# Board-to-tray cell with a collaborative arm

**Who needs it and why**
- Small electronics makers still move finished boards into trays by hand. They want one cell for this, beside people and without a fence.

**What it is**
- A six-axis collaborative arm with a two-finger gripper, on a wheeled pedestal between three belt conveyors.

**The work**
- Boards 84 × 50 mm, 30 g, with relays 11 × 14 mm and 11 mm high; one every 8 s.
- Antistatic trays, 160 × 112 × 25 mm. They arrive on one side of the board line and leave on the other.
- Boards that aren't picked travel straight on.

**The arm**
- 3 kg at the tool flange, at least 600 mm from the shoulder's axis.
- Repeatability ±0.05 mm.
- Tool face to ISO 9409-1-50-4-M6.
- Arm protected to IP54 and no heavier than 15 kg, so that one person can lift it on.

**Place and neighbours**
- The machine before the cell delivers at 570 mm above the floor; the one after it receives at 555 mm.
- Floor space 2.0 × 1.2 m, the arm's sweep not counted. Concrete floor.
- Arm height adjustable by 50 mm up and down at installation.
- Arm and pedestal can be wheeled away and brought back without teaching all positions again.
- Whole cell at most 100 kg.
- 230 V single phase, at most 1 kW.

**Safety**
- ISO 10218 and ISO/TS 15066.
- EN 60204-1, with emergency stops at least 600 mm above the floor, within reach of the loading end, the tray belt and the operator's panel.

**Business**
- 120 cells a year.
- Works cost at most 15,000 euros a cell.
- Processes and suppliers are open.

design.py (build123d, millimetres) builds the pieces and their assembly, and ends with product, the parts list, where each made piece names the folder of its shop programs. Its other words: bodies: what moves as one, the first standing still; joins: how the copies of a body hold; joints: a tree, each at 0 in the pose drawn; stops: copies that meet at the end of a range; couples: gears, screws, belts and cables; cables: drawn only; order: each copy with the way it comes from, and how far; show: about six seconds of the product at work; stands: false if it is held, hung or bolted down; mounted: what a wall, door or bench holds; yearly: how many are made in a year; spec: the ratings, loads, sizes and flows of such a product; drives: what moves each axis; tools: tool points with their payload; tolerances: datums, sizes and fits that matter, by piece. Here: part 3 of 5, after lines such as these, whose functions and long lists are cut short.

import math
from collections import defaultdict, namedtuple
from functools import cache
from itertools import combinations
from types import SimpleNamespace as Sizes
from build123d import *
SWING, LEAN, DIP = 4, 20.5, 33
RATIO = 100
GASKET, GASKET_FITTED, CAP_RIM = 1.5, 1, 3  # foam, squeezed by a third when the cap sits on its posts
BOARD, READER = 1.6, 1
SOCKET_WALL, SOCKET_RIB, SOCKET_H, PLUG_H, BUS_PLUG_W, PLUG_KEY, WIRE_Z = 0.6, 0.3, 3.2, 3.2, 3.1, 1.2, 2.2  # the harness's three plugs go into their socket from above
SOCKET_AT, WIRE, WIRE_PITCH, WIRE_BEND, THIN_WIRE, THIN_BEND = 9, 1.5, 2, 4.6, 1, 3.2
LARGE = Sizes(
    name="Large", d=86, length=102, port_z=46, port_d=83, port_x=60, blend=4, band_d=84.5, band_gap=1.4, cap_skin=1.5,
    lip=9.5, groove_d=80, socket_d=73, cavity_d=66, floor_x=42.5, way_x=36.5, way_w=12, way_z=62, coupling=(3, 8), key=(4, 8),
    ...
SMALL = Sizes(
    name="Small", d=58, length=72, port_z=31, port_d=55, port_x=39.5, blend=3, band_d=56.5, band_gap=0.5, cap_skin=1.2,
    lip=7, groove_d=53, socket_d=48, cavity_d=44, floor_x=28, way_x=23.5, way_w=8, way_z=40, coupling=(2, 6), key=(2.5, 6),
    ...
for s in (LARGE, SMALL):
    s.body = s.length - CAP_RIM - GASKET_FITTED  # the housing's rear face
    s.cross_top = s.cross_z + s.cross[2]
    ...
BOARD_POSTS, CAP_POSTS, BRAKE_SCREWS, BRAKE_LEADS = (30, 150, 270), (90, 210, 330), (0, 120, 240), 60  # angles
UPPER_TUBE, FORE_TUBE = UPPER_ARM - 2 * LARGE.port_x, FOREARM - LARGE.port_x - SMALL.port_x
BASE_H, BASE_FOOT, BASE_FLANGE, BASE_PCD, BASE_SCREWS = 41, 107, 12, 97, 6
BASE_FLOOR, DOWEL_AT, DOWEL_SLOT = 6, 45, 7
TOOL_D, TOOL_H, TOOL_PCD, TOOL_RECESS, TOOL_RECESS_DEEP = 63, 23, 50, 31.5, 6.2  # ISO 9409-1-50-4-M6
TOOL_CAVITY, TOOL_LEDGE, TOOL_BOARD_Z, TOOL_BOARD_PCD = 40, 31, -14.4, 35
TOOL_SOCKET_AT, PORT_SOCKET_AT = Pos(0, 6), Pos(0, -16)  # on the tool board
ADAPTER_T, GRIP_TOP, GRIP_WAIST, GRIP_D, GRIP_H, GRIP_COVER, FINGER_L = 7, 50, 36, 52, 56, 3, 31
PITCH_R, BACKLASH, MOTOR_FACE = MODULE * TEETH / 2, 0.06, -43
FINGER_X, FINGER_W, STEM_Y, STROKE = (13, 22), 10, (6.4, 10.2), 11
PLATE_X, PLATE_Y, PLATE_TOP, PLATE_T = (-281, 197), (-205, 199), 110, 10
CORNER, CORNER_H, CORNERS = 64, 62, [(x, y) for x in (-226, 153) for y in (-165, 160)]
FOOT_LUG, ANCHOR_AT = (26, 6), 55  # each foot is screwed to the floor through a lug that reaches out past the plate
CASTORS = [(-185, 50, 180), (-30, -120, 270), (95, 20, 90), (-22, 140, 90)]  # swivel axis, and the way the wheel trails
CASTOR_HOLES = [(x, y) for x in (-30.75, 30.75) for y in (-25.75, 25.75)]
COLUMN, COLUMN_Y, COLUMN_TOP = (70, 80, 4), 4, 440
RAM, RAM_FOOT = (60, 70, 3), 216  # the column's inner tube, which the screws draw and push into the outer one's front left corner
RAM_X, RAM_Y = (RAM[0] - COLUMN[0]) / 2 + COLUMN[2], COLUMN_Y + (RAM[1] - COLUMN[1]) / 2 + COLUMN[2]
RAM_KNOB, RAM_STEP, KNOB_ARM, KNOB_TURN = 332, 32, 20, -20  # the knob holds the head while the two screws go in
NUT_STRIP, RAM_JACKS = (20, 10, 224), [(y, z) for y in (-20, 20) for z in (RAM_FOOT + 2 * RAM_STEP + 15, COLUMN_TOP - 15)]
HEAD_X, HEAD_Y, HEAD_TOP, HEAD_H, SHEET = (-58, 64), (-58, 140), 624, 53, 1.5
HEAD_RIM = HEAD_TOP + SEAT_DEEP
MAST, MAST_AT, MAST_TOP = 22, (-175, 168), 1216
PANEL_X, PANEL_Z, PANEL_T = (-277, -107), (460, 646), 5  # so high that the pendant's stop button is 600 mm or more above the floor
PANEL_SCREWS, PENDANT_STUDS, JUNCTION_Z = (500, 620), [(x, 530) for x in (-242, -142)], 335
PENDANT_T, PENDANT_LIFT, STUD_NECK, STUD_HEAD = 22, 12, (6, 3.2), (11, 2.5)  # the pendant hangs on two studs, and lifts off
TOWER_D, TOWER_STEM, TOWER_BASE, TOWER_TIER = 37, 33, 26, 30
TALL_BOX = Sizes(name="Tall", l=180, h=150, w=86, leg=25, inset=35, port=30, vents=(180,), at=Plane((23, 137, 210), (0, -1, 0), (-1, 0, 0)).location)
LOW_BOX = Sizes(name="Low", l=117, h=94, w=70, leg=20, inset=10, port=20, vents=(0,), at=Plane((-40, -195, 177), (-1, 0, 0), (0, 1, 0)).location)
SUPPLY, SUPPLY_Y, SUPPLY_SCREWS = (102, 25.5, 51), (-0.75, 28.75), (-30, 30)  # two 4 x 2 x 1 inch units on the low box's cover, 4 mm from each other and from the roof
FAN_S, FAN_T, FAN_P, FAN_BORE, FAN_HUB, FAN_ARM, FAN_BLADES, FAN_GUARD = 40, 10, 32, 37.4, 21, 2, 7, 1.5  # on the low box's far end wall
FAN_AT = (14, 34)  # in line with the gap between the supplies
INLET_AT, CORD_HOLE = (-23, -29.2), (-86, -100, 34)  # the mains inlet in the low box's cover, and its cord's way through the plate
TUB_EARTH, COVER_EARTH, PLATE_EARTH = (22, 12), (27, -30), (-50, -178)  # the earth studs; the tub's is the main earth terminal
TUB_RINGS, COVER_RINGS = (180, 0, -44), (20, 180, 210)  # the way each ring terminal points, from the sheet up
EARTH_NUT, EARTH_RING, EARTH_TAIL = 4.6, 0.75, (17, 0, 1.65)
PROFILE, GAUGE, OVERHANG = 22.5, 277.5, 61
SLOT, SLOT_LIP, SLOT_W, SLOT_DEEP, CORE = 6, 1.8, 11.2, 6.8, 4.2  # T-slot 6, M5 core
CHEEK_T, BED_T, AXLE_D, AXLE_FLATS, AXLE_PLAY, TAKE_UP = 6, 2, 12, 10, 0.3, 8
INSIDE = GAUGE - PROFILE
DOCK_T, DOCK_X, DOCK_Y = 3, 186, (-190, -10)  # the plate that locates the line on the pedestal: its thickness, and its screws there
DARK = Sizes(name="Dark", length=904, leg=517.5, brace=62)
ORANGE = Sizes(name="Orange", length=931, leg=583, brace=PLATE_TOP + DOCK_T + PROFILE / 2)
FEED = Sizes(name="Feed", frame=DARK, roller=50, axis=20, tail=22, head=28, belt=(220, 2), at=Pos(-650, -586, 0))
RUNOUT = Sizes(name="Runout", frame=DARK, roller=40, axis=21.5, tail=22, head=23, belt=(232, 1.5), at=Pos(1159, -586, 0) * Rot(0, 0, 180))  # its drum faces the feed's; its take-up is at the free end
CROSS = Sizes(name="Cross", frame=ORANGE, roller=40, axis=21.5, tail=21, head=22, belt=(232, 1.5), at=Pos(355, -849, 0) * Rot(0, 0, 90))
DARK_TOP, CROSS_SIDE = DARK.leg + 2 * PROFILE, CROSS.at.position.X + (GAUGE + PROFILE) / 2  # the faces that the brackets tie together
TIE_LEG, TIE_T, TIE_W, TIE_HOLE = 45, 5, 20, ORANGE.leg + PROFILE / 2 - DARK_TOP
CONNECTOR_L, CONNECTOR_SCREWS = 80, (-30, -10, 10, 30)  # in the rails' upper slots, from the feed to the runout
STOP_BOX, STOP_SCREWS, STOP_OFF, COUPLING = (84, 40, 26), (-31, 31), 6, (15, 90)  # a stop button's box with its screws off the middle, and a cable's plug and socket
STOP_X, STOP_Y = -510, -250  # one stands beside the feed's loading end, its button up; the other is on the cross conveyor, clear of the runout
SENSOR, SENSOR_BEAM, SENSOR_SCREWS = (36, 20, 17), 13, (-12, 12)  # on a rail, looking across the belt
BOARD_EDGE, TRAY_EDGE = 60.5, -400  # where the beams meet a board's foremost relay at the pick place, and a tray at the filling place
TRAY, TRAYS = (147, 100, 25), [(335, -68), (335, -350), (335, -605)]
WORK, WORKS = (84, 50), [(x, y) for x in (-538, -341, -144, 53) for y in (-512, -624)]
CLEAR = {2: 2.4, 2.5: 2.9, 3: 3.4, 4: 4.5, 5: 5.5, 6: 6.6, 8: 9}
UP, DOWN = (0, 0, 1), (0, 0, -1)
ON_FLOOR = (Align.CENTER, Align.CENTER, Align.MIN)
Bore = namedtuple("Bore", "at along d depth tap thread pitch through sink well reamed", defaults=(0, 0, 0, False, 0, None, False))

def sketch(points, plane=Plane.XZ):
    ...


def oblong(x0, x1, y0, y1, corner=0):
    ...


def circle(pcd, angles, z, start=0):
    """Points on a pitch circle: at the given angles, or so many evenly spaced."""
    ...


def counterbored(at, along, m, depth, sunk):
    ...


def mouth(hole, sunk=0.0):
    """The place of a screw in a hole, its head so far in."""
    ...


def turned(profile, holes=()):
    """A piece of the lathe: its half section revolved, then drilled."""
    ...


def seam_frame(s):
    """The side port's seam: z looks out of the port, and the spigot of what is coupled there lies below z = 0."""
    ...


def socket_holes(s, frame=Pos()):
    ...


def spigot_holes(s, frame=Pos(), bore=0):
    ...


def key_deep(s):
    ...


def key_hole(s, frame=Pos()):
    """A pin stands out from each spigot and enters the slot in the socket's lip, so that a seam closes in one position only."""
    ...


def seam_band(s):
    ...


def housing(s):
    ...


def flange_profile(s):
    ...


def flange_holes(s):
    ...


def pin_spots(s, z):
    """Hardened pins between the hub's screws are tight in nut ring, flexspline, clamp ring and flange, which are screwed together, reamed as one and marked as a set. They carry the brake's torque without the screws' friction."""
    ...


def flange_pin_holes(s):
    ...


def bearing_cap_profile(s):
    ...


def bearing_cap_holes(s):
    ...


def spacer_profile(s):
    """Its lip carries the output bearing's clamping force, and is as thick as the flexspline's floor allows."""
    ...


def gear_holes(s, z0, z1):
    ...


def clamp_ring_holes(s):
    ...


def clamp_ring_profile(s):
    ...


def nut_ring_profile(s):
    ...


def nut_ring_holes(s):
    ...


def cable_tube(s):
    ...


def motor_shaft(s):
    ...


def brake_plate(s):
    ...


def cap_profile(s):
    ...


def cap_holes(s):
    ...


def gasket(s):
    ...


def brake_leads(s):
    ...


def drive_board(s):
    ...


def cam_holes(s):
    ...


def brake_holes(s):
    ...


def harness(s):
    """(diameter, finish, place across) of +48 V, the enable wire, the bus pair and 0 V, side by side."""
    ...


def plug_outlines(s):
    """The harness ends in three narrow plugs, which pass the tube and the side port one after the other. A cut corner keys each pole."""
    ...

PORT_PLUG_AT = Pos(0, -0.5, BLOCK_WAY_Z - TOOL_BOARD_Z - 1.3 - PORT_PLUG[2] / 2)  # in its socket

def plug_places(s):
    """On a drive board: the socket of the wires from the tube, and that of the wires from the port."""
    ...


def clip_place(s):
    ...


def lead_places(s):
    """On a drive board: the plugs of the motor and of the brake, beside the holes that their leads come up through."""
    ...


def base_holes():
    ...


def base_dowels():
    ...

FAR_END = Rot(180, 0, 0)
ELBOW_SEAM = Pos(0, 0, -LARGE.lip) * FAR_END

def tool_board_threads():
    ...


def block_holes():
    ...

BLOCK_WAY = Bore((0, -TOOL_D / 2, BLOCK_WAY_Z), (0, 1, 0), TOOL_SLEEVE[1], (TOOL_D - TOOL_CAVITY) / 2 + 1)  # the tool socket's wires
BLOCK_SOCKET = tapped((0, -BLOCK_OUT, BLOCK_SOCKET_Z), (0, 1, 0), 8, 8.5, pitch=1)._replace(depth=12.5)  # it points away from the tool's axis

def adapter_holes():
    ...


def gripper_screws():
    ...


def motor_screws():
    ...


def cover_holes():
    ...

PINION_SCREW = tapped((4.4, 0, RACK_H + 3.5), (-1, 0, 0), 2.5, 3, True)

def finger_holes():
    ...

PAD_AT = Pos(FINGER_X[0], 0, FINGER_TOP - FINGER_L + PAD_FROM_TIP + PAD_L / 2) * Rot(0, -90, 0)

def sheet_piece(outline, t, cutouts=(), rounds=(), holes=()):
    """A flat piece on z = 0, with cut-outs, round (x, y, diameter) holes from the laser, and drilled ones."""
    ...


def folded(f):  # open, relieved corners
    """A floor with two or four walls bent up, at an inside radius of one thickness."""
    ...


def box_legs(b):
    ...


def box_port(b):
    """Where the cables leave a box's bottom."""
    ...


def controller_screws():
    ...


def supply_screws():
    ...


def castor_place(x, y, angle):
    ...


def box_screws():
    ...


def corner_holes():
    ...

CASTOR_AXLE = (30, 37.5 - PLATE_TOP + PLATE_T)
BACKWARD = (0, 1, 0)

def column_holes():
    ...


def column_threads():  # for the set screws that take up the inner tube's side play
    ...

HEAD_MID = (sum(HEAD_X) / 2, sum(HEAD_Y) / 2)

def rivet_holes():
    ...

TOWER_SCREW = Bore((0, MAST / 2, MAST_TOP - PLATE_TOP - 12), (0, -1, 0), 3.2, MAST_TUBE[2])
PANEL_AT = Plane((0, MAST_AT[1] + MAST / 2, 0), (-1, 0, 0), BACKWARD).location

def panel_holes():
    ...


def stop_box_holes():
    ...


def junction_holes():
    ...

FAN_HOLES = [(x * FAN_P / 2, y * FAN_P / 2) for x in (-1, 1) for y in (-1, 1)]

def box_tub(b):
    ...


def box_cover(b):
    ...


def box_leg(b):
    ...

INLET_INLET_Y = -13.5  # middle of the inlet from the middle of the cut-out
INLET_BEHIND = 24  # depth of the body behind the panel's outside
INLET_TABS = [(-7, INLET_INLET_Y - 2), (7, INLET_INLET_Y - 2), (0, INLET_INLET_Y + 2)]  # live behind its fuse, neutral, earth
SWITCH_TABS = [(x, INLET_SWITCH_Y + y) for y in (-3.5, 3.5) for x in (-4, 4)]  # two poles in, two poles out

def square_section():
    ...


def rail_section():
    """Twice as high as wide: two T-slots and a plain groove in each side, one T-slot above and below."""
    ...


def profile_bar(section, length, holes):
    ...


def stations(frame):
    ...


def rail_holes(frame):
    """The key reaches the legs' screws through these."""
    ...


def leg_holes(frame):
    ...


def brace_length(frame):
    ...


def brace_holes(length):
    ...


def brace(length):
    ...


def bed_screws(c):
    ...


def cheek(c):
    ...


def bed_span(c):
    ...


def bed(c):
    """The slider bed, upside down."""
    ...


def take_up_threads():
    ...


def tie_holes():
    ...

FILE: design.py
DOCK_RAIL = CROSS.at.position.X - GAUGE / 2  # the cross conveyor's nearer low brace
DOCK_OUTLINE = oblong(DOCK_X - 10, DOCK_RAIL + PROFILE / 2, DOCK_Y[0] - 10, DOCK_Y[1] + 10, -3)


def dock_holes():
    """Those of the screws from above into the pedestal's plate, and those of the screws from below into the brace's slot."""
    return [Bore((DOCK_X, y, DOCK_T), DOWN, 6.2, DOCK_T) for y in DOCK_Y], [Bore((DOCK_RAIL, y, 0), UP, CLEAR[4], DOCK_T) for y in (DOCK_Y[0], sum(DOCK_Y) / 2, DOCK_Y[1])]


def dock_rounds():
    return [(*hole.at[:2], hole.d) for holes in dock_holes() for hole in holes]


def make_dock_plate():
    return sheet_piece(DOCK_OUTLINE, DOCK_T, rounds=dock_rounds())


def sensor_holes():
    return [counterbored((x, 0, SENSOR[2]), DOWN, 4, SENSOR[2], 6) for x in SENSOR_SCREWS]


def make_work_sensor():
    """Its window looks along -y."""
    l, w, h = SENSOR
    with BuildPart() as sensor:
        add(sheet_piece(oblong(-l / 2, l / 2, -w / 2, w / 2, -1.5), h, holes=sensor_holes()))
        extrude(sketch(oblong(-6, 6, SENSOR_BEAM - 2.5, SENSOR_BEAM + 2.5, -1), Plane.XZ.offset(w / 2)), 0.5, dir=BACKWARD, mode=Mode.SUBTRACT)
    return sensor.part


def make_tray():
    l, w, h = TRAY
    with BuildPart() as tray:
        extrude(sketch(oblong(-l / 2, l / 2, -w / 2, w / 2, -4), Plane.XY), h, taper=-2)
        extrude(sketch(oblong(-l / 2 - 7, l / 2 + 7, -w / 2 - 6, w / 2 + 6, -4), Plane.XY.offset(h)), 2, dir=DOWN)
        extrude(sketch(oblong(2 - l / 2, l / 2 - 2, 2 - w / 2, w / 2 - 2, -2), Plane.XY.offset(3)), h, taper=-2, mode=Mode.SUBTRACT)
        with Locations((10, 0, 0)):  # a shallow relief under the floor
            Box(40, w + 4, 1.5, align=ON_FLOOR, mode=Mode.SUBTRACT)
    return tray.part


def make_work_board():
    return sheet_piece(oblong(-WORK[0] / 2, WORK[0] / 2, -WORK[1] / 2, WORK[1] / 2, -2), BOARD)


def make_work_parts():
    """Three relays and two plugs on a common carrier."""
    with BuildPart() as parts:
        Box(WORK[0] - 10, 12, 0.4, align=ON_FLOOR)
        for x, y, l, w, h in ((-28, 9, 11, 14, 11), (-13, -8, 11, 14, 11), (2, 9, 11, 14, 11), (17, -8, 8, 12, 8), (31, -8, 7, 10, 5)):
            with Locations((x, y)):
                Box(l, w, h, align=ON_FLOOR)
    return parts.part


# ---------------------------------------------------------------- the made pieces that come in several sizes
def make_large_housing():
    return housing(LARGE)


def make_large_output_flange():
    return turned(flange_profile(LARGE), flange_holes(LARGE) + flange_pin_holes(LARGE) + spigot_holes(LARGE))


def make_large_bearing_cap():
    return turned(bearing_cap_profile(LARGE), bearing_cap_holes(LARGE))


def make_large_gear_spacer():
    return turned(spacer_profile(LARGE), gear_holes(LARGE, LARGE.cross_top, LARGE.spline_z))


def make_large_clamp_ring():
    return turned(clamp_ring_profile(LARGE), clamp_ring_holes(LARGE))


def make_large_nut_ring():
    return turned(nut_ring_profile(LARGE), nut_ring_holes(LARGE))


def make_large_cable_tube():
    return cable_tube(LARGE)


def make_large_motor_shaft():
    return motor_shaft(LARGE)


def make_large_brake_plate():
    return brake_plate(LARGE)


def make_large_cap():
    return turned(cap_profile(LARGE), cap_holes(LARGE))


def make_large_gasket():
    return gasket(LARGE)


def make_large_drive_board():
    return drive_board(LARGE)


def make_large_seam_band():
    return seam_band(LARGE)


def make_small_housing():
    return housing(SMALL)


def make_small_output_flange():
    return turned(flange_profile(SMALL), flange_holes(SMALL) + flange_pin_holes(SMALL) + spigot_holes(SMALL))


def make_small_bearing_cap():
    return turned(bearing_cap_profile(SMALL), bearing_cap_holes(SMALL))


def make_small_gear_spacer():
    return turned(spacer_profile(SMALL), gear_holes(SMALL, SMALL.cross_top, SMALL.spline_z))


def make_small_clamp_ring():
    return turned(clamp_ring_profile(SMALL), clamp_ring_holes(SMALL))


def make_small_nut_ring():
    return turned(nut_ring_profile(SMALL), nut_ring_holes(SMALL))


def make_small_cable_tube():
    return cable_tube(SMALL)


def make_small_motor_shaft():
    return motor_shaft(SMALL)


def make_small_brake_plate():
    return brake_plate(SMALL)


def make_small_cap():
    return turned(cap_profile(SMALL), cap_holes(SMALL))


def make_small_gasket():
    return gasket(SMALL)


def make_small_drive_board():
    return drive_board(SMALL)


def make_small_seam_band():
    return seam_band(SMALL)


def make_tall_box_tub():
    return folded(box_tub(TALL_BOX))


def make_tall_box_cover():
    return folded(box_cover(TALL_BOX))


def make_tall_box_leg():
    return box_leg(TALL_BOX)


def make_low_box_tub():
    return folded(box_tub(LOW_BOX))


def make_low_box_cover():
    return folded(box_cover(LOW_BOX))


def make_low_box_leg():
    return box_leg(LOW_BOX)


def make_dark_rail():
    return profile_bar(rail_section(), DARK.length, rail_holes(DARK))


def make_dark_leg():
    return profile_bar(square_section(), DARK.leg, leg_holes(DARK))


def make_dark_brace():
    return brace(brace_length(DARK))


def make_orange_rail():
    return profile_bar(rail_section(), ORANGE.length, rail_holes(ORANGE))


def make_orange_leg():
    return profile_bar(square_section(), ORANGE.leg, leg_holes(ORANGE))


def make_orange_brace():
    return brace(brace_length(ORANGE))


def make_cross_brace():
    return brace(INSIDE)


def make_feed_cheek():
    return cheek(FEED)


def make_feed_bed():
    return folded(bed(FEED))

def make_runout_cheek():
    return cheek(RUNOUT)


def make_runout_bed():
    return folded(bed(RUNOUT))


def make_cross_cheek():
    return cheek(CROSS)


def make_cross_bed():
    return folded(bed(CROSS))


# ---------------------------------------------------------------- where each copy stands, what holds it, and when it goes in
PLACES, BODIES, JOINS, CABLES = defaultdict(list), defaultdict(list, ground=[]), [], []
JOINTS, COUPLES, DRIVES, SCREWS = [], [], [], {}
# The screws of arm and gripper are class 12.9 (countersunk ones 10.9); they, the standoffs and all set screws go in with medium threadlocker.
# Those that pass a seal (gear, hub and cap screws) have sealant under their heads.
SCREW_NAMES = {"ISO4762": "Cap screw", "ISO7380": "Button screw", "ISO10642": "Countersunk screw", "ISO4026": "Set screw"}


def place(piece, at, body="ground"):
    PLACES[piece].append(at)
    BODIES[body].append(f"{piece}-{len(PLACES[piece])}")
    return BODIES[body][-1]


def spot(frame, point=(0, 0, 0)):
    return [round(v, 3) for v in (frame * Pos(point)).position]


def way(frame, direction=UP):
    return [round(v, 6) for v in (frame * Pos(direction)).position - frame.position]


def put(copies, frame=Pos(), side=UP, travel=120):
    return {"put": [copies] if isinstance(copies, str) else list(copies), "from": way(frame, side), "travel": travel}


def group(name, steps, frame=Pos(), side=UP, travel=120):
    return [{"group": name, "steps": steps}, put("@" + name, frame, side, travel)]


def screw_at(standard, m, length, at, body="ground", name=""):
    name = f"{name or SCREW_NAMES[standard]} M{m}x{length}"
    SCREWS[name] = f"{standard} M{m}x{length}"
    return place(name, at, body)


def fasten(standard, m, length, frame, holes, body="ground", reach=0, name=""):
    """Puts a screw in each hole, and gives the steps: one for all that come from the same side."""
    sides = defaultdict(list)
    for hole in holes:
        sunk = hole.well[1] if hole.well else hole.sink / 2 - 1.12 * m if hole.sink else 0
        sides[tuple(-v for v in hole.along), sunk].append(screw_at(standard, m, length, frame * mouth(hole, sunk), body, name))
    return [put(copies, frame, side, length + sunk + reach + 2) for (side, sunk), copies in sides.items()]


def cable(d, finish, points):
    CABLES.append({"d": d, "finish": finish, "through": [[body, spot(frame, at), way(frame, heading)] for body, frame, at, heading in points]})


def backward(points):
    return [(body, frame, at, tuple(-v for v in heading)) for body, frame, at, heading in points[::-1]]


def ring_place(stud, angles, k):
    return stud * Pos(0, 0, EARTH_NUT + k * (EARTH_RING + EARTH_NUT)) * Rot(0, 0, angles[k])


def earth_stud(at, sheet, length, angles=(0,)):
    """A screw through a sheet and a toothed nut on z = 0; then each ring terminal, under a nut of its own."""
    screw, rings = screw_at("ISO7380", 4, length, at * Pos(0, 0, -sheet) * FAR_END), [ring_place(at, angles, k) for k in range(len(angles))]
    stack = [("Earth nut", at), *[layer for ring in rings for layer in (("Earth ring", ring), ("Earth nut", ring * Pos(0, 0, EARTH_RING)))]]
    return [put(screw, at, DOWN, length + 2), *[put(place(piece, where), at, UP, length - sheet + 1) for piece, where in stack]]


# The pedestal
TUB_STUD = LOW_BOX.at * Pos(TUB_EARTH[0], SHEET - LOW_BOX.h / 2, TUB_EARTH[1]) * Rot(-90, 0, 0)
COVER_STUD, PLATE_STUD = LOW_BOX.at * Pos(*COVER_EARTH, LOW_BOX.w - SHEET) * FAR_END, Pos(*PLATE_EARTH, PLATE_TOP - PLATE_T) * Rot(0, 180, 0)
MAINS_AT = LOW_BOX.at * Pos(*INLET_AT, LOW_BOX.w) * Rot(0, 0, 90)
FAN_PLACE = LOW_BOX.at * Plane((-LOW_BOX.l / 2, *FAN_AT), DOWN, (-1, 0, 0)).location
plate = place("Pedestal plate", Pos(0, 0, PLATE_TOP - PLATE_T))
column, mast = place("Column", Pos(0, COLUMN_Y, PLATE_TOP)), place("Mast", Pos(*MAST_AT, PLATE_TOP))
JOINS += [[column, plate, "weld"], [mast, plate, "weld"]]  # fillet welds, MAG
stand = [put(plate), put(column), put(mast), *earth_stud(PLATE_STUD, PLATE_T, 20)]
for hole in rivet_holes():
    rivet = place("Rivet nut", PLACES["Mast"][0] * mouth(hole))
    JOINS.append([rivet, mast, "crimp"])  # set from outside with a riveting tool
    stand.append(put(rivet, mouth(hole), UP, 14))
FEET = [Pos(x, y) * Rot(0, 0, 0 if y > 0 else 180) for x, y in CORNERS]
for foot in FEET:  # in use the feet are screwed down until the castors are free
    at = Pos(foot.position) * Pos(0, 0, PLATE_TOP - PLATE_T - CORNER_H)
    stand += [put(place("Corner block", at), side=DOWN), *fasten("ISO4762", 6, 60, at, corner_holes()), put([place("Foot pad", foot), place("Foot stud", foot)], side=DOWN)]
for castor in CASTORS:
    at = castor_place(*castor)
    stand += [put([place("Castor fork", at), place("Castor wheel", at * Pos(CASTOR_AXLE[0], 0, CASTOR_AXLE[1]) * Rot(90, 0, 0))], side=DOWN),
              *fasten("ISO7380", 8, 12, at, [Bore((*p, -2.5), UP, 0, 0) for p in CASTOR_HOLES], reach=PLATE_TOP)]
ram, head_plate, head_tray = place("Inner column", Pos(RAM_X, RAM_Y, RAM_FOOT)), place("Head plate", Pos(0, 0, HEAD_RIM - PLATE_T)), place("Head tray", Pos(*HEAD_MID, HEAD_RIM - HEAD_H))
strip, column_at = place("Nut strip", Pos(0, RAM_Y - RAM[1] / 2 + RAM[2] + NUT_STRIP[1] / 2, RAM_FOOT)), PLACES["Column"][0]
JOINS += [[ram, head_plate, "weld"], [strip, ram, "weld"], [head_tray, head_plate, "weld"]]  # fillet and edge welds, TIG; the fillet on the inner column's rear wall is its middle 30 mm only, clear of the two threads there
stand += [*group("head", [put(head_plate), put(ram, side=DOWN), put(strip, side=DOWN, travel=240), put(head_tray, side=DOWN, travel=440)], travel=260), *fasten("ISO4026", 4, 6, column_at, column_threads()),
          *fasten("ISO7380", 6, 16, column_at, column_holes()[:2]), put(place("Column knob", Pos(0, COLUMN_Y - COLUMN[1] / 2, RAM_KNOB) * Rot(90, 0, 0) * Rot(0, 0, KNOB_TURN)), side=(0, -1, 0), travel=20)]
for b in (TALL_BOX, LOW_BOX):
    tub = place(f"{b.name} box tub", b.at)
    legs = [place(f"{b.name} box leg", b.at * Pos(x, y - b.leg, z) * Rot(-90, 0, 0)) for x, y, z in box_legs(b)]
    handles = [place("Handle", b.at * Plane((x, b.h / 2, b.w / 2), (0, 0, 1), (0, 1, 0)).location) for x in (12 - b.l / 2, b.l / 2 - 12)]
    guard = place(f"{b.name} box grommet", b.at * Pos(box_port(b)) * Rot(-90, 0, 0))
    JOINS += [[copy, tub, "weld"] for copy in legs + handles]  # tacks, TIG
    JOINS.append([guard, tub, "snap"])
    lid, tie = place(f"{b.name} box cover", b.at * Pos(0, 0, b.w) * FAR_END), place(f"{b.name} box tie", b.at * Pos(box_port(b)) * Rot(-90, 0, 0) * Pos(0, 0, SHEET + 2) * Rot(0, 0, 180))
    steps = [put(tub), put(legs, b.at, (0, -1, 0)), put(handles, b.at, (0, 1, 0)), put(guard, b.at, (0, -1, 0), 60), {"put": [tie], "in_place": "tied"}]
    if b is LOW_BOX:  # the cover carries all that is at mains voltage, and is wired on the bench
        inlet = [place("Mains inlet", MAINS_AT), place("Mains switch", MAINS_AT)]
        receptacles = [place("Tab receptacle", MAINS_AT * Pos(*tab, -INLET_BEHIND)) for tab in INLET_TABS + SWITCH_TABS]
        supplies = [place("Power supply", b.at * Pos(0, y, b.w - SHEET - SUPPLY[2])) for y in SUPPLY_Y]
        fan = [place("Fan frame", FAN_PLACE), place("Fan rotor", FAN_PLACE, "fan")]
        JOINS += [[inlet[0], lid, "snap"], *[[copy, inlet[0], "press"] for copy in receptacles]]
        steps += [*earth_stud(TUB_STUD, SHEET, 25, TUB_RINGS), put(fan, FAN_PLACE, UP, 15), put(place("Fan guard", FAN_PLACE * Pos(0, 0, FAN_T)), FAN_PLACE, UP, 15),
                  put([place("Fan screw", FAN_PLACE * Pos(*p, FAN_T + FAN_GUARD)) for p in FAN_HOLES], FAN_PLACE, UP, 18)]
        steps += [*group("mains cover", [put(lid), put(inlet, b.at, UP, 40), put(receptacles, b.at, DOWN, 12), *earth_stud(COVER_STUD, SHEET, 25, COVER_RINGS),
                                         put(supplies, b.at, DOWN), *fasten("ISO7380", 4, 6, b.at, supply_screws())], b.at)]
    else:
        steps += [put(place("Controller", b.at), b.at), *fasten("ISO7380", 4, 6, b.at, controller_screws()), put(lid, b.at)]
    for side in (1, -1):
        steps.append(put([place("Cover screw", b.at * mouth(Bore((side * b.l / 2, y, b.w - 10), (-side, 0, 0), 0, 0))) for y in (20 - b.h / 2, b.h / 2 - 20)], b.at, (side, 0, 0), 10))
    stand += group(f"{b.name} box", steps, b.at, DOWN, 300)
mains_plug, cord_bush = place("Mains plug", MAINS_AT * Pos(0, INLET_INLET_Y)), place("Cord bush", Pos(*CORD_HOLE[:2], PLATE_TOP - PLATE_T))
JOINS += [[mains_plug, "Mains inlet-1", "press"], [cord_bush, plate, "snap"]]  # the plug is held by its contacts' springs
stand += [*fasten("ISO4762", 4, 16, PLACES["Pedestal plate"][0], box_screws()), put(mains_plug, MAINS_AT, UP, 20), put(cord_bush, travel=20)]
junction_at, stop_at = Pos(MAST_AT[0] - MAST / 2, MAST_AT[1], JUNCTION_Z), PANEL_AT * Pos(-sum(PANEL_X) / 2, PANEL_Z[1] - 42, PANEL_T + PENDANT_T)
studs, pendant = [place("Pendant stud", PANEL_AT * Pos(-x, z, PANEL_T)) for x, z in PENDANT_STUDS], [place("Pendant", PANEL_AT), place("Stop button", stop_at)]
mast_grommet = place("Mast grommet", junction_at * Rot(0, 90, 0))
JOINS += [[mast_grommet, mast, "snap"], *[[pendant[0], stud, "rests"] for stud in studs]]
stand += [put(place("Pendant panel", PANEL_AT), PANEL_AT), *fasten("ISO10642", 4, 16, PANEL_AT, panel_holes()[:2]), put(studs, PANEL_AT, UP, 8),
          put(mast_grommet, side=(-1, 0, 0), travel=20), put(place("Junction box", junction_at), side=(-1, 0, 0)), *fasten("ISO4762", 4, 16, junction_at, junction_holes())]
tower, z = [place("Tower foot", Pos(*MAST_AT, MAST_TOP))], MAST_TOP + TOWER_STEM + TOWER_BASE
for k, colour in enumerate(("Red", "Green", "Yellow")):
    tower += [place("Tower ring", Pos(*MAST_AT, z + k * TOWER_TIER)), place(f"{colour} lens", Pos(*MAST_AT, z + k * TOWER_TIER + 3))]
tower.append(place("Tower top", Pos(*MAST_AT, z + 3 * TOWER_TIER)))
ORDER = group("pedestal", stand + [put(tower), put(place("Tower screw", PLACES["Mast"][0] * mouth(TOWER_SCREW)), side=BACKWARD, travel=12)])
anchors = [place("Floor anchor", foot * Pos(0, ANCHOR_AT, FOOT_LUG[1])) for foot in FEET]
ORDER += [put(anchors, travel=75), {"put": pendant, "path": [[0, 0, PENDANT_LIFT], [0, 40, 0]]}]

# The arm's frames
J1 = Pos(0, 0, HEAD_TOP + BASE_H) * Rot(0, 0, SWING)
J2 = J1 * seam_frame(LARGE) * Rot(0, 0, 180 + LEAN)
UPPER_AT = J2 * seam_frame(LARGE)
J3 = UPPER_AT * Pos(0, 0, UPPER_TUBE) * FAR_END * seam_frame(LARGE).inverse()
ELBOW_AT = J3 * Rot(0, 0, DIP - LEAN - 90) * ELBOW_SEAM.inverse()
FORE_AT = ELBOW_AT * seam_frame(LARGE)
J4 = FORE_AT * Pos(0, 0, FORE_TUBE) * FAR_END * seam_frame(SMALL).inverse()
J5 = J4 * Rot(0, 0, 180 + DIP) * seam_frame(SMALL).inverse()
J6 = J5 * Rot(0, 0, -90) * seam_frame(SMALL).inverse()
BASE_AT, TOOL_AT = Pos(0, 0, HEAD_TOP + BASE_H), J6 * Rot(0, 0, -90)
GRIP_AT = TOOL_AT * Pos(0, 0, -TOOL_H - ADAPTER_T)
BEND = 90 + DIP - LEAN
Module = namedtuple("Module", "joint s at out_at body out_body housing_moves span middle speed wires across")
HARNESSES = {"Large": (LARGE, LARGE), "Elbow": (LARGE, SMALL), "Small": (SMALL, SMALL)}  # the module, and the size of the wires in its tube
# The spans are each joint's own; within them the controller keeps the arm off itself, its column, the mast and the conveyors.
MODULES = [Module("base", LARGE, J1, BASE_AT, "shoulder", "ground", True, 270, -SWING, 180, "Large", 0),
           Module("shoulder", LARGE, J2, J1 * seam_frame(LARGE), "upper arm", "shoulder", True, 175, -LEAN, 180, "Large", 90),
           Module("elbow", LARGE, J3, ELBOW_AT * ELBOW_SEAM, "upper arm", "forearm", False, 175, -BEND, 180, "Elbow", -90),
           Module("wrist 1", SMALL, J4, J5 * seam_frame(SMALL), "forearm", "wrist", False, 175, -DIP, 180, "Small", 90),
           Module("wrist 2", SMALL, J5, J6 * seam_frame(SMALL), "wrist", "hand", False, 270, 90, 200, "Small", 90),
           Module("tool roll", SMALL, J6, TOOL_AT, "hand", "tool", False, 270, 0, 200, "Small", 0)]


def close_cap(s, at, body):
    lid, foam = place(f"{s.name} cap", at, body), place(f"{s.name} gasket", at * Pos(0, 0, GASKET_FITTED - GASKET), body)
    JOINS.append([foam, lid, "glue"])  # self-adhesive
    return [*group(f"lid {lid}", [put(lid), put(foam, at, DOWN, 10)], at), *fasten("ISO10642", s.post_m, 8, at, cap_holes(s), body, name="White screw")]


def press_key(s, seam, spigot, body):
    at = seam * mouth(key_hole(s), key_deep(s))
    pin = place(f"{s.name} key pin", at, body)
    JOINS.append([pin, spigot, "press"])
    return put(pin, at, UP, 10)


def over_board(m, x, y, z, rise, bend):
    """A lead that comes up through the drive board and turns into its plug on top."""
    top = m.s.board_top + rise
    return [(m.body, m.at, at, heading) for at, heading in (((x, y, z), UP), ((x, y, top - bend), UP), ((x + bend, y, top), (1, 0, 0)))]


def plug_in(s, socket, at, body):
    """The three plugs of a harness's end, pressed into their socket from above."""
    plugs = [place(f"{s.name} {pole} plug", at, body) for pole in plug_outlines(s)]
    JOINS.extend([plug, socket, "press"] for plug in plugs)  # held by their contacts' springs
    return [put(plug, at, UP, 6) for plug in plugs]


PORT_PLUGS = []  # the steps that plug the wires from each side port in, once its seam is closed


def build_module(m):
    """Places one joint module's pieces, joins them, and gives its order of assembly."""
    s, spin = m.s, f"{m.joint} rotor"
    fixed = lambda piece, at=Pos(): place(f"{s.name} {piece}", m.at * at, m.body)
    output = lambda piece, at=Pos(): place(f"{s.name} {piece}", m.out_at * at, m.out_body)
    turning = lambda piece, at=Pos(): place(f"{s.name} {piece}", m.at * at, spin)
    rear, front = (lambda copies: put(copies, m.at, UP, s.length + 20)), (lambda copies: put(copies, m.at, DOWN, s.length + 20))
    case, stack, shaft, magnets, plate = fixed("housing"), fixed("stator"), turning("motor shaft"), turning("rotor"), fixed("brake plate")
    balls = [[fixed("motor bearing outer", Pos(0, 0, z)), turning("motor bearing inner", Pos(0, 0, z))] for z in (s.front_ball, s.rear_ball)]
    tube_ball = [turning("tube bearing outer", Pos(0, 0, s.tube_ball_z)), output("tube bearing inner", Pos(0, 0, s.tube_ball_z))]
    inner_seal = turning("tube seal", Pos(0, 0, s.tube_seal_z))
    cam, cup, tube, nut, cap, seal = turning("wave generator"), output("flexspline"), output("cable tube"), output("nut ring"), fixed("bearing cap"), fixed("lip seal", Pos(0, 0, s.cross_z - s.seal[2]))
    flange, clamp, pins = output("output flange"), output("clamp ring"), [output("hub pin", Pos(p)) for p in pin_spots(s, s.pin_z)]
    cross = [fixed("output bearing outer", Pos(0, 0, s.cross_z)), output("output bearing inner", Pos(0, 0, s.cross_z))]
    rings, board, head = [turning("motor encoder ring"), output("output encoder ring")], fixed("drive board", Pos(0, 0, s.board_z)), fixed("encoder reader")
    on_board = m.at * Pos(0, 0, s.board_top)
    plugs = [place(piece, on_board * at, m.body) for piece, at in zip(("Motor plug", "Brake plug"), lead_places(s))]
    sockets = [place(f"{s.name} harness socket", on_board * at, m.body) for at in plug_places(s)]
    clip, block = [place(piece, on_board * clip_place(s), m.body) for piece in (f"{s.name} harness clip", f"{m.wires} harness block")]
    tube_plugs = plug_in(s, sockets[0], on_board * plug_places(s)[0], m.body)
    PORT_PLUGS.extend(plug_in(s, sockets[1], on_board * plug_places(s)[1], m.body))
    guards = [output("wire guard", Pos(0, 0, s.tube_to)), place(f"{m.wires} harness grip", m.out_at * Pos(0, 0, s.tube_from) * Rot(0, 0, m.across), m.out_body)]
    bush = place("Lead bush", m.at * Pos(-s.lead_r, 0, s.plate_top), m.body)
    posts = [fixed(name, Rot(0, 0, a) * Pos(s.post_pcd / 2, 0, s.plate_top)) for name, angles in (("board post", BOARD_POSTS), ("cap post", CAP_POSTS)) for a in angles]
    JOINS.extend([[stack, case, "glue"], [magnets, shaft, "glue"], [nut, tube, "glue"], [flange, tube, "glue"], [rings[0], shaft, "glue"], [rings[1], tube, "glue"], [seal, cap, "press"], [bush, plate, "glue"], [tube_ball[0], shaft, "press"],
                  [inner_seal, shaft, "press"], [balls[0][0], case, "glue"],  # retaining compound
                  *[[pair[1], shaft, "press"] for pair in balls], *[[guard, tube, "press"] for guard in guards], *[[pin, part, "press"] for pin in pins for part in (nut, cup, clamp, flange)],
                  *[[part, board, "solder"] for part in (head, clip, *sockets, *plugs)], [block, clip, "clamp"]])
    axis = {"type": "hinge", "at": spot(m.at), "axis": way(m.at)}
    on, moves = (m.out_body, m.body) if m.housing_moves else (m.body, m.out_body)
    JOINTS.extend([{"name": m.joint, "on": on, "moves": moves, "range": [m.middle - m.span, m.middle + m.span], **axis}, {"name": spin, "on": m.body, "moves": spin, **axis}])
    COUPLES.append({"follows": spin, "drive": m.joint, "ratio": RATIO if m.housing_moves else -RATIO, "between": [cam, cup], "unit": True})
    DRIVES.append({"joint": m.joint, "by": [stack, magnets], "rated": s.rated, "peak": s.peak, "speed": m.speed, "brake": True})
    coil_end, (x, y) = s.stack_z + s.stator[2] + s.winding, brake_leads(s)
    for k in (-1, 0, 1):  # the motor's phases
        cable(WIRE, "black plastic", over_board(m, -s.lead_r, k * WIRE_PITCH, coil_end, 2.6, WIRE_BEND))
    cable(THIN_WIRE, "white plastic", over_board(m, WIRE_BEND - THIN_BEND - s.lead_r, WIRE_PITCH / 2, coil_end, 1, THIN_BEND))  # the winding's thermistor; its pair is drawn as one wire
    for k in (-0.5, 0.5):  # the brake's coil
        cable(THIN_WIRE, "white plastic", over_board(m, x, y + k * WIRE_PITCH, s.plate_top + s.brake[1], 1.5, THIN_BEND + 0.4))
    # The gear is built on the bench, its two splines in mesh and its pins pressed through flexspline and clamp ring; then it is slid over the wave generator, which turns slowly with the brake released.
    # The tube's nose is greased. The hub's screws catch their threads before the pins bite, and draw the flange home on them.
    gear = [*group(f"{m.joint} bearing", [front(cap), front(seal), rear(cross), rear(fixed("gear O-ring", Pos(0, 0, s.cross_z + 0.4 * s.cord)))], m.at, DOWN),
            rear(clamp), rear(fixed("gear spacer")), rear(cup), rear(fixed("circular spline")), *group(f"{m.joint} tube", [front(nut), front(pins), front(tube)], m.at)]
    return [rear(case), rear([stack, fixed("stator windings")]),
            *group(f"{m.joint} shaft", [rear(shaft), rear(magnets), front(balls[0]), rear(balls[1]), rear(inner_seal), rear(tube_ball)], m.at),
            rear(fixed("wave washer")), rear(plate), rear(bush), rear(posts), rear([fixed("brake"), turning("brake disc")]), *fasten("ISO4762", *s.brake_screw, m.at, brake_holes(s), m.body),
            front(cam), *fasten("ISO4762", *s.cam_screw, m.at, cam_holes(s), spin),
            *group(f"{m.joint} gear", gear, m.at, DOWN), *fasten("ISO4762", *s.gear_screw, m.at, bearing_cap_holes(s), m.body),
            *group(f"{m.joint} flange", [front(flange), press_key(s, m.out_at, flange, m.out_body)], m.at, DOWN), *fasten("ISO4762", *s.hub_screw, m.out_at, flange_holes(s), m.out_body),
            rear(rings[0]), rear(rings[1]), rear(guards[0]), *group(f"{m.joint} board", [rear(board), front(head), rear(clip), rear([*sockets, *plugs])], m.at),
            *fasten("ISO4762", s.post_m, 6, m.at, [Bore(p, DOWN, 0, 0) for p in circle(s.post_pcd, BOARD_POSTS, s.board_top)], m.body),
            *tube_plugs, put(block, m.at, UP, 6), front(guards[1])]  # the finished harness is dropped through the tube, plugged, and clamped at both ends


def close_seam(s, seam, body, band_name="seam band"):
    """The coupling screws of a socket, and the band that is stretched over them."""
    return [*fasten("ISO10642", *s.coupling, seam, socket_holes(s), body),
            {"put": [place(f"{s.name} {band_name}", seam, body)], "in_place": "opened"}]  # a closed ring, parked beside its groove before the seam is joined and then rolled in


def link(piece, at, body, length, tip):
    """A tube with the key pins of its two ends."""
    tube = place(piece, at, body)
    return group(piece.lower(), [put(tube), press_key(LARGE, at, tube, body), press_key(tip, at * Pos(0, 0, length) * FAR_END, tube, body)], at)


def module(k, at, side):
    return group(f"{MODULES[k].joint} module", build_module(MODULES[k]), at, side, 40)


base, base_socket, socket_nut = place("Base", BASE_AT), place("Base socket", Pos(0, 0, HEAD_TOP)), place("Socket nut", Pos(0, 0, HEAD_TOP + BASE_FLOOR))
dowels = [place("Base dowel", Pos(*hole.at[:2], HEAD_TOP - 7)) for hole in base_dowels()]
JOINS += [[pin, head_plate, "press"] for pin in dowels]
# The first two modules are coupled on the bench, where a driver reaches all round their seam. The base's cable is plugged before the base is set down; its slack hangs in the column.
ORDER += [put(dowels), *group("base", [put(base), put(base_socket, side=DOWN), put(socket_nut)]), *fasten("ISO4762", 5, 14, BASE_AT, base_holes()),
          *group("shoulder", [*module(0, J1, UP), *module(1, J2, UP), *close_seam(LARGE, J1 * seam_frame(LARGE), "shoulder")], travel=40), *close_seam(LARGE, BASE_AT, "ground", "grey band"),
          *link("Upper arm", UPPER_AT, "upper arm", UPPER_TUBE, LARGE), *close_seam(LARGE, UPPER_AT, "upper arm"),
          *module(2, UPPER_AT, UP), *close_seam(LARGE, J3 * seam_frame(LARGE), "upper arm"),
          put(place("Elbow", ELBOW_AT, "forearm"), ELBOW_AT), *close_seam(LARGE, ELBOW_AT * ELBOW_SEAM, "forearm"),
          *link("Forearm", FORE_AT, "forearm", FORE_TUBE, SMALL), *close_seam(LARGE, FORE_AT, "forearm"),
          *module(3, FORE_AT, UP), *close_seam(SMALL, J4 * seam_frame(SMALL), "forearm"),
          *module(4, J4, DOWN), *close_seam(SMALL, J5 * seam_frame(SMALL), "wrist"),
          *module(5, J5, DOWN), *close_seam(SMALL, J6 * seam_frame(SMALL), "hand")]

# Tool flange and gripper
tool_flange, tool_board = place("Tool flange", TOOL_AT, "tool"), place("Tool board", TOOL_AT * Pos(0, 0, TOOL_BOARD_Z), "tool")
ON_TOOL_BOARD = TOOL_AT * Pos(0, 0, TOOL_BOARD_Z + 1)
tool_socket, adapter, tool_pin = place("Small harness socket", ON_TOOL_BOARD * TOOL_SOCKET_AT, "tool"), place("Gripper adapter", GRIP_AT, "tool"), place("Tool dowel", GRIP_AT * Pos(0, TOOL_PCD / 2, 1), "tool")
JAWS_AT = [GRIP_AT * Rot(0, 0, a) * Pos(0, 0, -GRIP_H) for a in (0, 180)]
motor = [place("Gripper motor", GRIP_AT * Pos(0, 0, MOTOR_FACE), "tool"), place("Gripper motor shaft", GRIP_AT * Pos(0, 0, MOTOR_FACE), "pinion")]
pinion, cover = place("Pinion", JAWS_AT[0], "pinion"), place("Gripper cover", JAWS_AT[0] * Pos(0, 0, -GRIP_COVER), "tool")
racks = [place("Rack", at, f"jaw {k}") for k, at in enumerate(JAWS_AT, 1)]
fingers = [place("Finger", at, f"jaw {k}") for k, at in enumerate(JAWS_AT, 1)]
pads = [place("Finger pad", at * PAD_AT, f"jaw {k}") for k, at in enumerate(JAWS_AT, 1)]
port_socket, port_plug = place("Port socket", ON_TOOL_BOARD * PORT_SOCKET_AT, "tool"), place("Port plug", ON_TOOL_BOARD * PORT_SOCKET_AT * PORT_PLUG_AT, "tool")
gripper_plug, sleeve = place("Gripper plug", TOOL_AT * Pos(0, 0, TOOL_BOARD_Z), "tool"), place("Tool sleeve", TOOL_AT * Pos(0, -TOOL_CAVITY / 2, BLOCK_WAY.at[2]) * Rot(90, 0, 0), "tool")
JOINS += [[tool_socket, tool_board, "solder"], [gripper_plug, tool_board, "solder"], [port_socket, tool_board, "solder"], [port_plug, port_socket, "press"], [sleeve, tool_flange, "press"], [tool_pin, adapter, "press"],
          *[[pad, finger, "glue"] for pad, finger in zip(pads, fingers)]]
GRIP_TURN = math.degrees(STROKE / PITCH_R)
JOINTS.append({"name": "gripper", "type": "hinge", "on": "tool", "moves": "pinion", "at": spot(GRIP_AT), "axis": way(GRIP_AT), "range": [0, GRIP_TURN]})
DRIVES.append({"joint": "gripper", "by": motor, "rated": 0.6, "peak": 1.2, "speed": 300, "brake": True})
for k, at in enumerate(JAWS_AT, 1):
    JOINTS.append({"name": f"jaw {k}", "type": "slide", "on": "tool", "moves": f"jaw {k}", "at": spot(at), "axis": way(at, (-1, 0, 0)), "range": [0, STROKE]})
    COUPLES.append({"follows": f"jaw {k}", "drive": "gripper", "ratio": math.radians(PITCH_R), "between": [racks[k - 1], pinion]})
ORDER += [*group("tool flange", [put(tool_flange),
                                 *group("socket block", [put(place("Socket block", TOOL_AT, "tool")), put(place("Tool socket", TOOL_AT * mouth(BLOCK_SOCKET) * FAR_END, "tool"), TOOL_AT, (0, -1, 0), 12)], TOOL_AT, (0, -1, 0)),
                                 *fasten("ISO4762", 2.5, 16, TOOL_AT, block_holes(), "tool"), put(sleeve, TOOL_AT, (0, 1, 0), 20),
                                 *group("tool board", [put(tool_board), put([tool_socket, port_socket]), put(gripper_plug, side=DOWN), put(port_plug, TOOL_AT, (0, -1, 0), 6)]),
                                 *fasten("ISO4762", 2, 4, TOOL_AT, [hole._replace(at=(*hole.at[:2], TOOL_BOARD_Z + 1)) for hole in tool_board_threads()], "tool"),
                                 *plug_in(SMALL, tool_socket, ON_TOOL_BOARD * TOOL_SOCKET_AT, "tool")], side=DOWN, travel=30),
          *close_seam(SMALL, TOOL_AT, "tool", "grey band"),
          # Each length of the harness is made and tested beforehand, with its plugs on. Its free end goes in at the next side port as that seam closes; the caps go on once all is plugged.
          *PORT_PLUGS,
          *[step for m in MODULES for step in close_cap(m.s, m.at, m.body)], *close_cap(LARGE, ELBOW_AT, "forearm"),
          *group("adapter", [put(adapter), put(tool_pin)], side=DOWN, travel=30), *fasten("ISO7380", 6, 10, GRIP_AT, adapter_holes(), "tool"),
          *group("gripper", [put(place("Gripper body", GRIP_AT, "tool")),
                             *group("gripper drive", [put(motor), put(pinion, side=DOWN), put(screw_at("ISO4026", 2.5, 3, JAWS_AT[0] * mouth(PINION_SCREW, -0.1), "pinion"), GRIP_AT, (1, 0, 0), 6)]),
                             *fasten("ISO4762", 2.5, 8, GRIP_AT, motor_screws(), "tool"), put(racks, side=DOWN), put(cover, side=DOWN), *fasten("ISO10642", 2.5, 8, JAWS_AT[0] * Pos(0, 0, -GRIP_COVER), cover_holes(), "tool", name="Black screw"),
                             *[step for k in (0, 1) for step in group(f"finger {k + 1}", [put(fingers[k]), put(pads[k], JAWS_AT[k], (-1, 0, 0), 5)], side=DOWN)],
                             *[step for k, at in enumerate(JAWS_AT, 1) for step in fasten("ISO4762", 2, 12, at, finger_holes(), f"jaw {k}", name="Black screw")]], side=DOWN, travel=30),
          *fasten("ISO10642", 3, 10, GRIP_AT, gripper_screws(), "tool", name="Black screw")]

def build_conveyor(c):
    """Places one conveyor; gives the steps of its deck and legs, those of its low braces, and its belt."""
    f, name, deck = c.frame, c.name.lower(), c.at * Pos(0, 0, c.frame.leg)
    along_x, rails, cheeks, screws, legs, braces = Plane.YZ.location, [], [], [], [], []
    for side in (1, -1):
        nuts = [place("Slot nut", deck * Plane((x, side * (INSIDE / 2 + SLOT_LIP), PROFILE / 2), (1, 0, 0), (0, -side, 0)).location) for x in bed_screws(c)]
        rails.append([put(place(f"{f.name} rail", deck * Pos(0, side * GAUGE / 2, PROFILE) * along_x)), *[put(nut, c.at, (1, 0, 0), f.length) for nut in nuts]])
        cheeks.append(place(f"{c.name} cheek", deck * Pos(0, side * (INSIDE - CHEEK_T) / 2 + CHEEK_T / 2) * Rot(90, 0, 0)))
        screws.append(fasten("ISO7380", 4, 14, deck, [Bore((x, side * (INSIDE / 2 - CHEEK_T - BED_T), PROFILE / 2), (0, side, 0), 0, 0) for x in bed_screws(c)]))
        for end, x in zip((-1, 1), stations(f)):
            at = c.at * Pos(x, side * GAUGE / 2)
            legs += group(f"{name} leg {side} {end}", [put(place(f"{f.name} leg", at)), put(screw_at("ISO7380", 5, 12, at * Pos(0, 0, f.leg + SLOT_LIP)))], c.at, (end, 0, 0), 100)
    bars = [(f"{f.name} brace", brace_length(f), Pos(OVERHANG + PROFILE / 2, side * GAUGE / 2, f.brace) * along_x) for side in (1, -1)]
    bars += [("Cross brace", INSIDE, Pos(x, INSIDE / 2, f.brace) * Rot(90, 0, 0)) for x in stations(f)]
    for k, (piece, length, at) in enumerate(bars):
        ends = [step for hole in brace_holes(length) for step in [put(screw_at("ISO7380", 5, 12, c.at * at * mouth(hole, -SLOT_LIP)), c.at * at, tuple(-v for v in hole.along), 15)]]
        nuts = [put(slot_nut(DOCK_AT, hole, DOCK_T, (0, 1, 0)), side=(0, 1, 0), travel=length / 2) for hole in dock_holes()[1] if c is CROSS and k == 0]
        braces += group(f"{name} brace {k}", [put(place(piece, c.at * at)), *nuts, *ends], side=DOWN, travel=f.brace + 15)
    drum_at, idler_at = [deck * Pos(x, 0, c.axis) * Rot(90, 0, 0) for x in (f.length - c.head, c.tail)]
    drum = [place(f"Drum {c.roller} shell", drum_at, f"{name} drum"), place(f"Drum {c.roller} axle", drum_at)]
    idler = [place(f"Idler {c.roller} shell", idler_at, f"{name} idler"), place(f"Idler {c.roller} axle", idler_at)]
    jacks = [screw_at("ISO4026", 3, 20, idler_at * mouth(hole, AXLE_D + TAKE_UP - 20)) for hole in take_up_threads()]
    loop = place(f"{c.name} belt", deck * Pos(0, 0, c.axis))
    slider = place(f"{c.name} bed", deck * Plane((sum(bed_span(c)) / 2, 0, c.axis + c.roller / 2), (0, 1, 0), DOWN).location)
    JOINS.append([loop, slider, "rests"])  # the loaded run lies on the bed, and the crowned rollers keep the belt in the middle
    JOINTS.extend({"name": f"{name} {part}", "type": "hinge", "on": "ground", "moves": f"{name} {part}", "at": spot(at), "axis": way(at, DOWN)} for part, at in (("drum", drum_at), ("idler", idler_at)))
    COUPLES.append({"follows": f"{name} idler", "drive": f"{name} drum", "between": [idler[0], drum[0]], "belt": loop})
    DRIVES.append({"joint": f"{name} drum", "by": drum[::-1], "rated": 1.5, "peak": 3.5, "speed": 480})
    inward = lambda copies: put(copies, c.at, (0, -1, 0), 300)
    steps = [*rails[0], inward(cheeks[0]), inward(slider), *screws[0], inward(drum), inward(cheeks[1]), *group(f"{name} rail", rails[1], c.at, (0, -1, 0), 30), *screws[1],
             put(idler, c.at, (-1, 0, 0), 60), put(jacks, c.at, (-1, 0, 0), 50), *legs, {"put": [loop], "in_place": "threaded"}]
    return steps, braces, loop


def belt_top(c):
    return c.frame.leg + c.axis + c.roller / 2 + c.belt[1]


def slot_nut(frame, hole, thickness, along):
    """The nut behind a screw that holds something so thick on a rail; the slot runs along a direction of that frame."""
    return place("Slot nut", frame * Plane(Vector(hole.at) + Vector(hole.along) * (thickness + SLOT_LIP), along, -Vector(hole.along)).location)


# The three conveyors are screwed together into one frame: feed and runout end to end, and the cross conveyor on the runout's rails.
DOCK_AT = Pos(0, 0, PLATE_TOP)
feed, runout, cross = [build_conveyor(c) for c in (FEED, RUNOUT, CROSS)]
RAILS_Y, LINE_X = [FEED.at.position.Y + side * GAUGE / 2 for side in (1, -1)], (FEED.at.position.X + RUNOUT.at.position.X) / 2
CONNECTORS, BRACKETS = [Pos(LINE_X, y, DARK_TOP - SLOT_LIP) for y in RAILS_Y], [Pos(CROSS_SIDE, y, DARK_TOP) for y in RAILS_Y]
SHELF_AT = Pos(STOP_X, RAILS_Y[0] + PROFILE / 2, DARK.leg + PROFILE / 2 + TIE_HOLE)  # two brackets in the far rail's lower slot, their shelf uppermost, carry the feed's stop box
SHELVES = [SHELF_AT * Pos(x, 0) * Rot(0, 0, 90) * FAR_END for x in STOP_SCREWS]
FEED_STOP, CROSS_STOP = SHELF_AT * Pos(0, TIE_HOLE + STOP_OFF), Plane((CROSS_SIDE, STOP_Y, ORANGE.leg + PROFILE / 2 + STOP_OFF), (0, 1, 0), (1, 0, 0)).location
SENSORS = [Pos(BOARD_EDGE, RAILS_Y[0], DARK_TOP), Pos(CROSS_SIDE - PROFILE / 2, TRAY_EDGE, ORANGE.leg + 2 * PROFILE) * Rot(0, 0, -90)]
ORDER += group("line", [*feed[0], put([place("Slot connector", at) for at in CONNECTORS], side=(1, 0, 0), travel=50), *group("runout", runout[0], side=(1, 0, 0), travel=60),
                        put([screw_at("ISO4026", 4, 6, at * Pos(x, 0, SLOT_LIP - SLOT_DEEP + 6)) for at in CONNECTORS for x in CONNECTOR_SCREWS], travel=8),
                        put([slot_nut(at, tie_holes()[0], TIE_T, (1, 0, 0)) for at in BRACKETS], side=(1, 0, 0), travel=DARK.length), *group("cross", cross[0], travel=700),
                        put([slot_nut(CROSS_STOP, hole, STOP_BOX[2], (1, 0, 0)) for hole in stop_box_holes()], side=(0, 1, 0), travel=ORANGE.length),
                        put([slot_nut(at, tie_holes()[1], TIE_T, (0, 1, 0)) for at in BRACKETS], side=(0, -1, 0), travel=ORANGE.length),
                        *[step for at in SENSORS for step in (put([slot_nut(at, hole, SENSOR[2], (1, 0, 0)) for hole in sensor_holes()], at, (-1, 0, 0), DARK.length),
                                                              put(place("Work sensor", at)), *fasten("ISO4762", 4, 16, at, sensor_holes()))],
                        put([slot_nut(at, tie_holes()[1], TIE_T, (0, 1, 0)) for at in SHELVES], side=(-1, 0, 0), travel=DARK.length),
                        *[step for at in BRACKETS for step in (put(place("Tie bracket", at)), *fasten("ISO7380", 4, 10, at, tie_holes()))],
                        *[step for at in SHELVES for step in (put(place("Tie bracket", at), at, (1, 0, 0)), *fasten("ISO7380", 4, 10, at, tie_holes()[1:]))],
                        *[step for at, length in ((FEED_STOP, 20), (CROSS_STOP, 16)) for step in (put([place("Stop box", at), place("Belt stop button", at * Pos(0, 0, STOP_BOX[2]))], at),
                                                                                                  *fasten("ISO4762", 4, length, at, stop_box_holes()))],
                        put([place("Nut M4", at * Pos(TIE_HOLE, 0, TIE_T)) for at in SHELVES], side=DOWN, travel=10),
                        *cross[1], *feed[1], *runout[1], put(place("Dock plate", DOCK_AT), side=DOWN, travel=30), *fasten("ISO7380", 4, 8, DOCK_AT, dock_holes()[1])], side=(1, 0, 0), travel=900)
ORDER += fasten("ISO7380", 6, 10, DOCK_AT, dock_holes()[0])  # the line is located on the anchored pedestal, so that the taught points stay
trays = [place("Tray", Pos(x, y, belt_top(CROSS))) for x, y in TRAYS]
JOINS += [[tray, cross[2], "rests"] for tray in trays]
ORDER.append(put(trays, travel=30))
for at, under in [*[(Pos(x, y, belt_top(FEED)), feed[2]) for x, y in WORKS], (Pos(TRAYS[2][0] - 22, TRAYS[2][1] + 8, belt_top(CROSS) + 3), trays[2])]:
    work = [place("Work board", at), place("Work parts", at * Pos(0, 0, BOARD))]
    JOINS += [[work[0], under, "rests"], [*work, "solder"]]
    ORDER.append(put(work, travel=40))
JOINTS.append({"name": "fan", "type": "hinge", "on": "ground", "moves": "fan", "at": spot(FAN_PLACE), "axis": way(FAN_PLACE)})  # it runs whenever the mains is on


# ---------------------------------------------------------------- cables
def through_tube(m, x):
    """From a drive board's plug through its clip, over into the cable tube, where the wires gather clear of the guard and twist, and through the grip at the output."""
    s, z, outer = m.s, m.s.board_top + WIRE_Z, abs(x) > WIRE
    near, y, bend = (0.72 * x, 0.9, s.wire_bend + 0.6) if outer else (x, -0.6, s.wire_bend)
    way_in = (((x, plug_places(s)[0].position.Y + SOCKET_WALL, z), (0, -1, 0)), ((x, y + bend, z), (0, -1, 0)), ((near, y, z - bend), DOWN), ((near, y, z - 12), DOWN))
    return [*[(m.body, m.at, at, heading) for at, heading in way_in], (m.out_body, m.out_at * Rot(0, 0, m.across), (x, 0, 1), DOWN)]


def through_port(m, y):
    """In at a side port, along its floor, through the pocket and past the brake to the board's other plug."""
    s, z, bend = m.s, m.s.board_top + WIRE_Z, m.s.wire_bend
    gap, rise = (s.floor_x + s.port_x - s.lip) / 2, (s.way_x + s.chamber_d / 2) / 2 - 0.25
    return [(m.body, m.at, at, heading) for at, heading in (((gap + bend, y, s.port_z), (-1, 0, 0)), ((gap, y, s.port_z + bend), UP), ((gap, y, s.way_z - 0.5), UP),
            ((rise, y, s.plate_z + 2), UP), ((rise, y, z - bend), UP), ((rise - bend, y, z), (-1, 0, 0)), ((plug_places(s)[1].position.X - SOCKET_WALL, y, z), (-1, 0, 0)))]


# The twisted bus pair is drawn as one wire, and the harness and the gripper's lead without their slack. The wire in the wrists is torsion-rated
m1, m2, m3, m4, m5, m6 = MODULES
for d, finish, y in harness(LARGE):
    cable(d, finish, through_tube(m1, y) + [("ground", BASE_AT, (y, 0, z), DOWN) for z in (-LARGE.lip, BASE_FLOOR + 7 - BASE_H)])
    cable(d, finish, through_tube(m2, y) + through_port(m1, y))
    cable(d, finish, backward(through_port(m2, y)) + [("upper arm", UPPER_AT, (y, 0, UPPER_TUBE / 2), UP)] + through_port(m3, y))
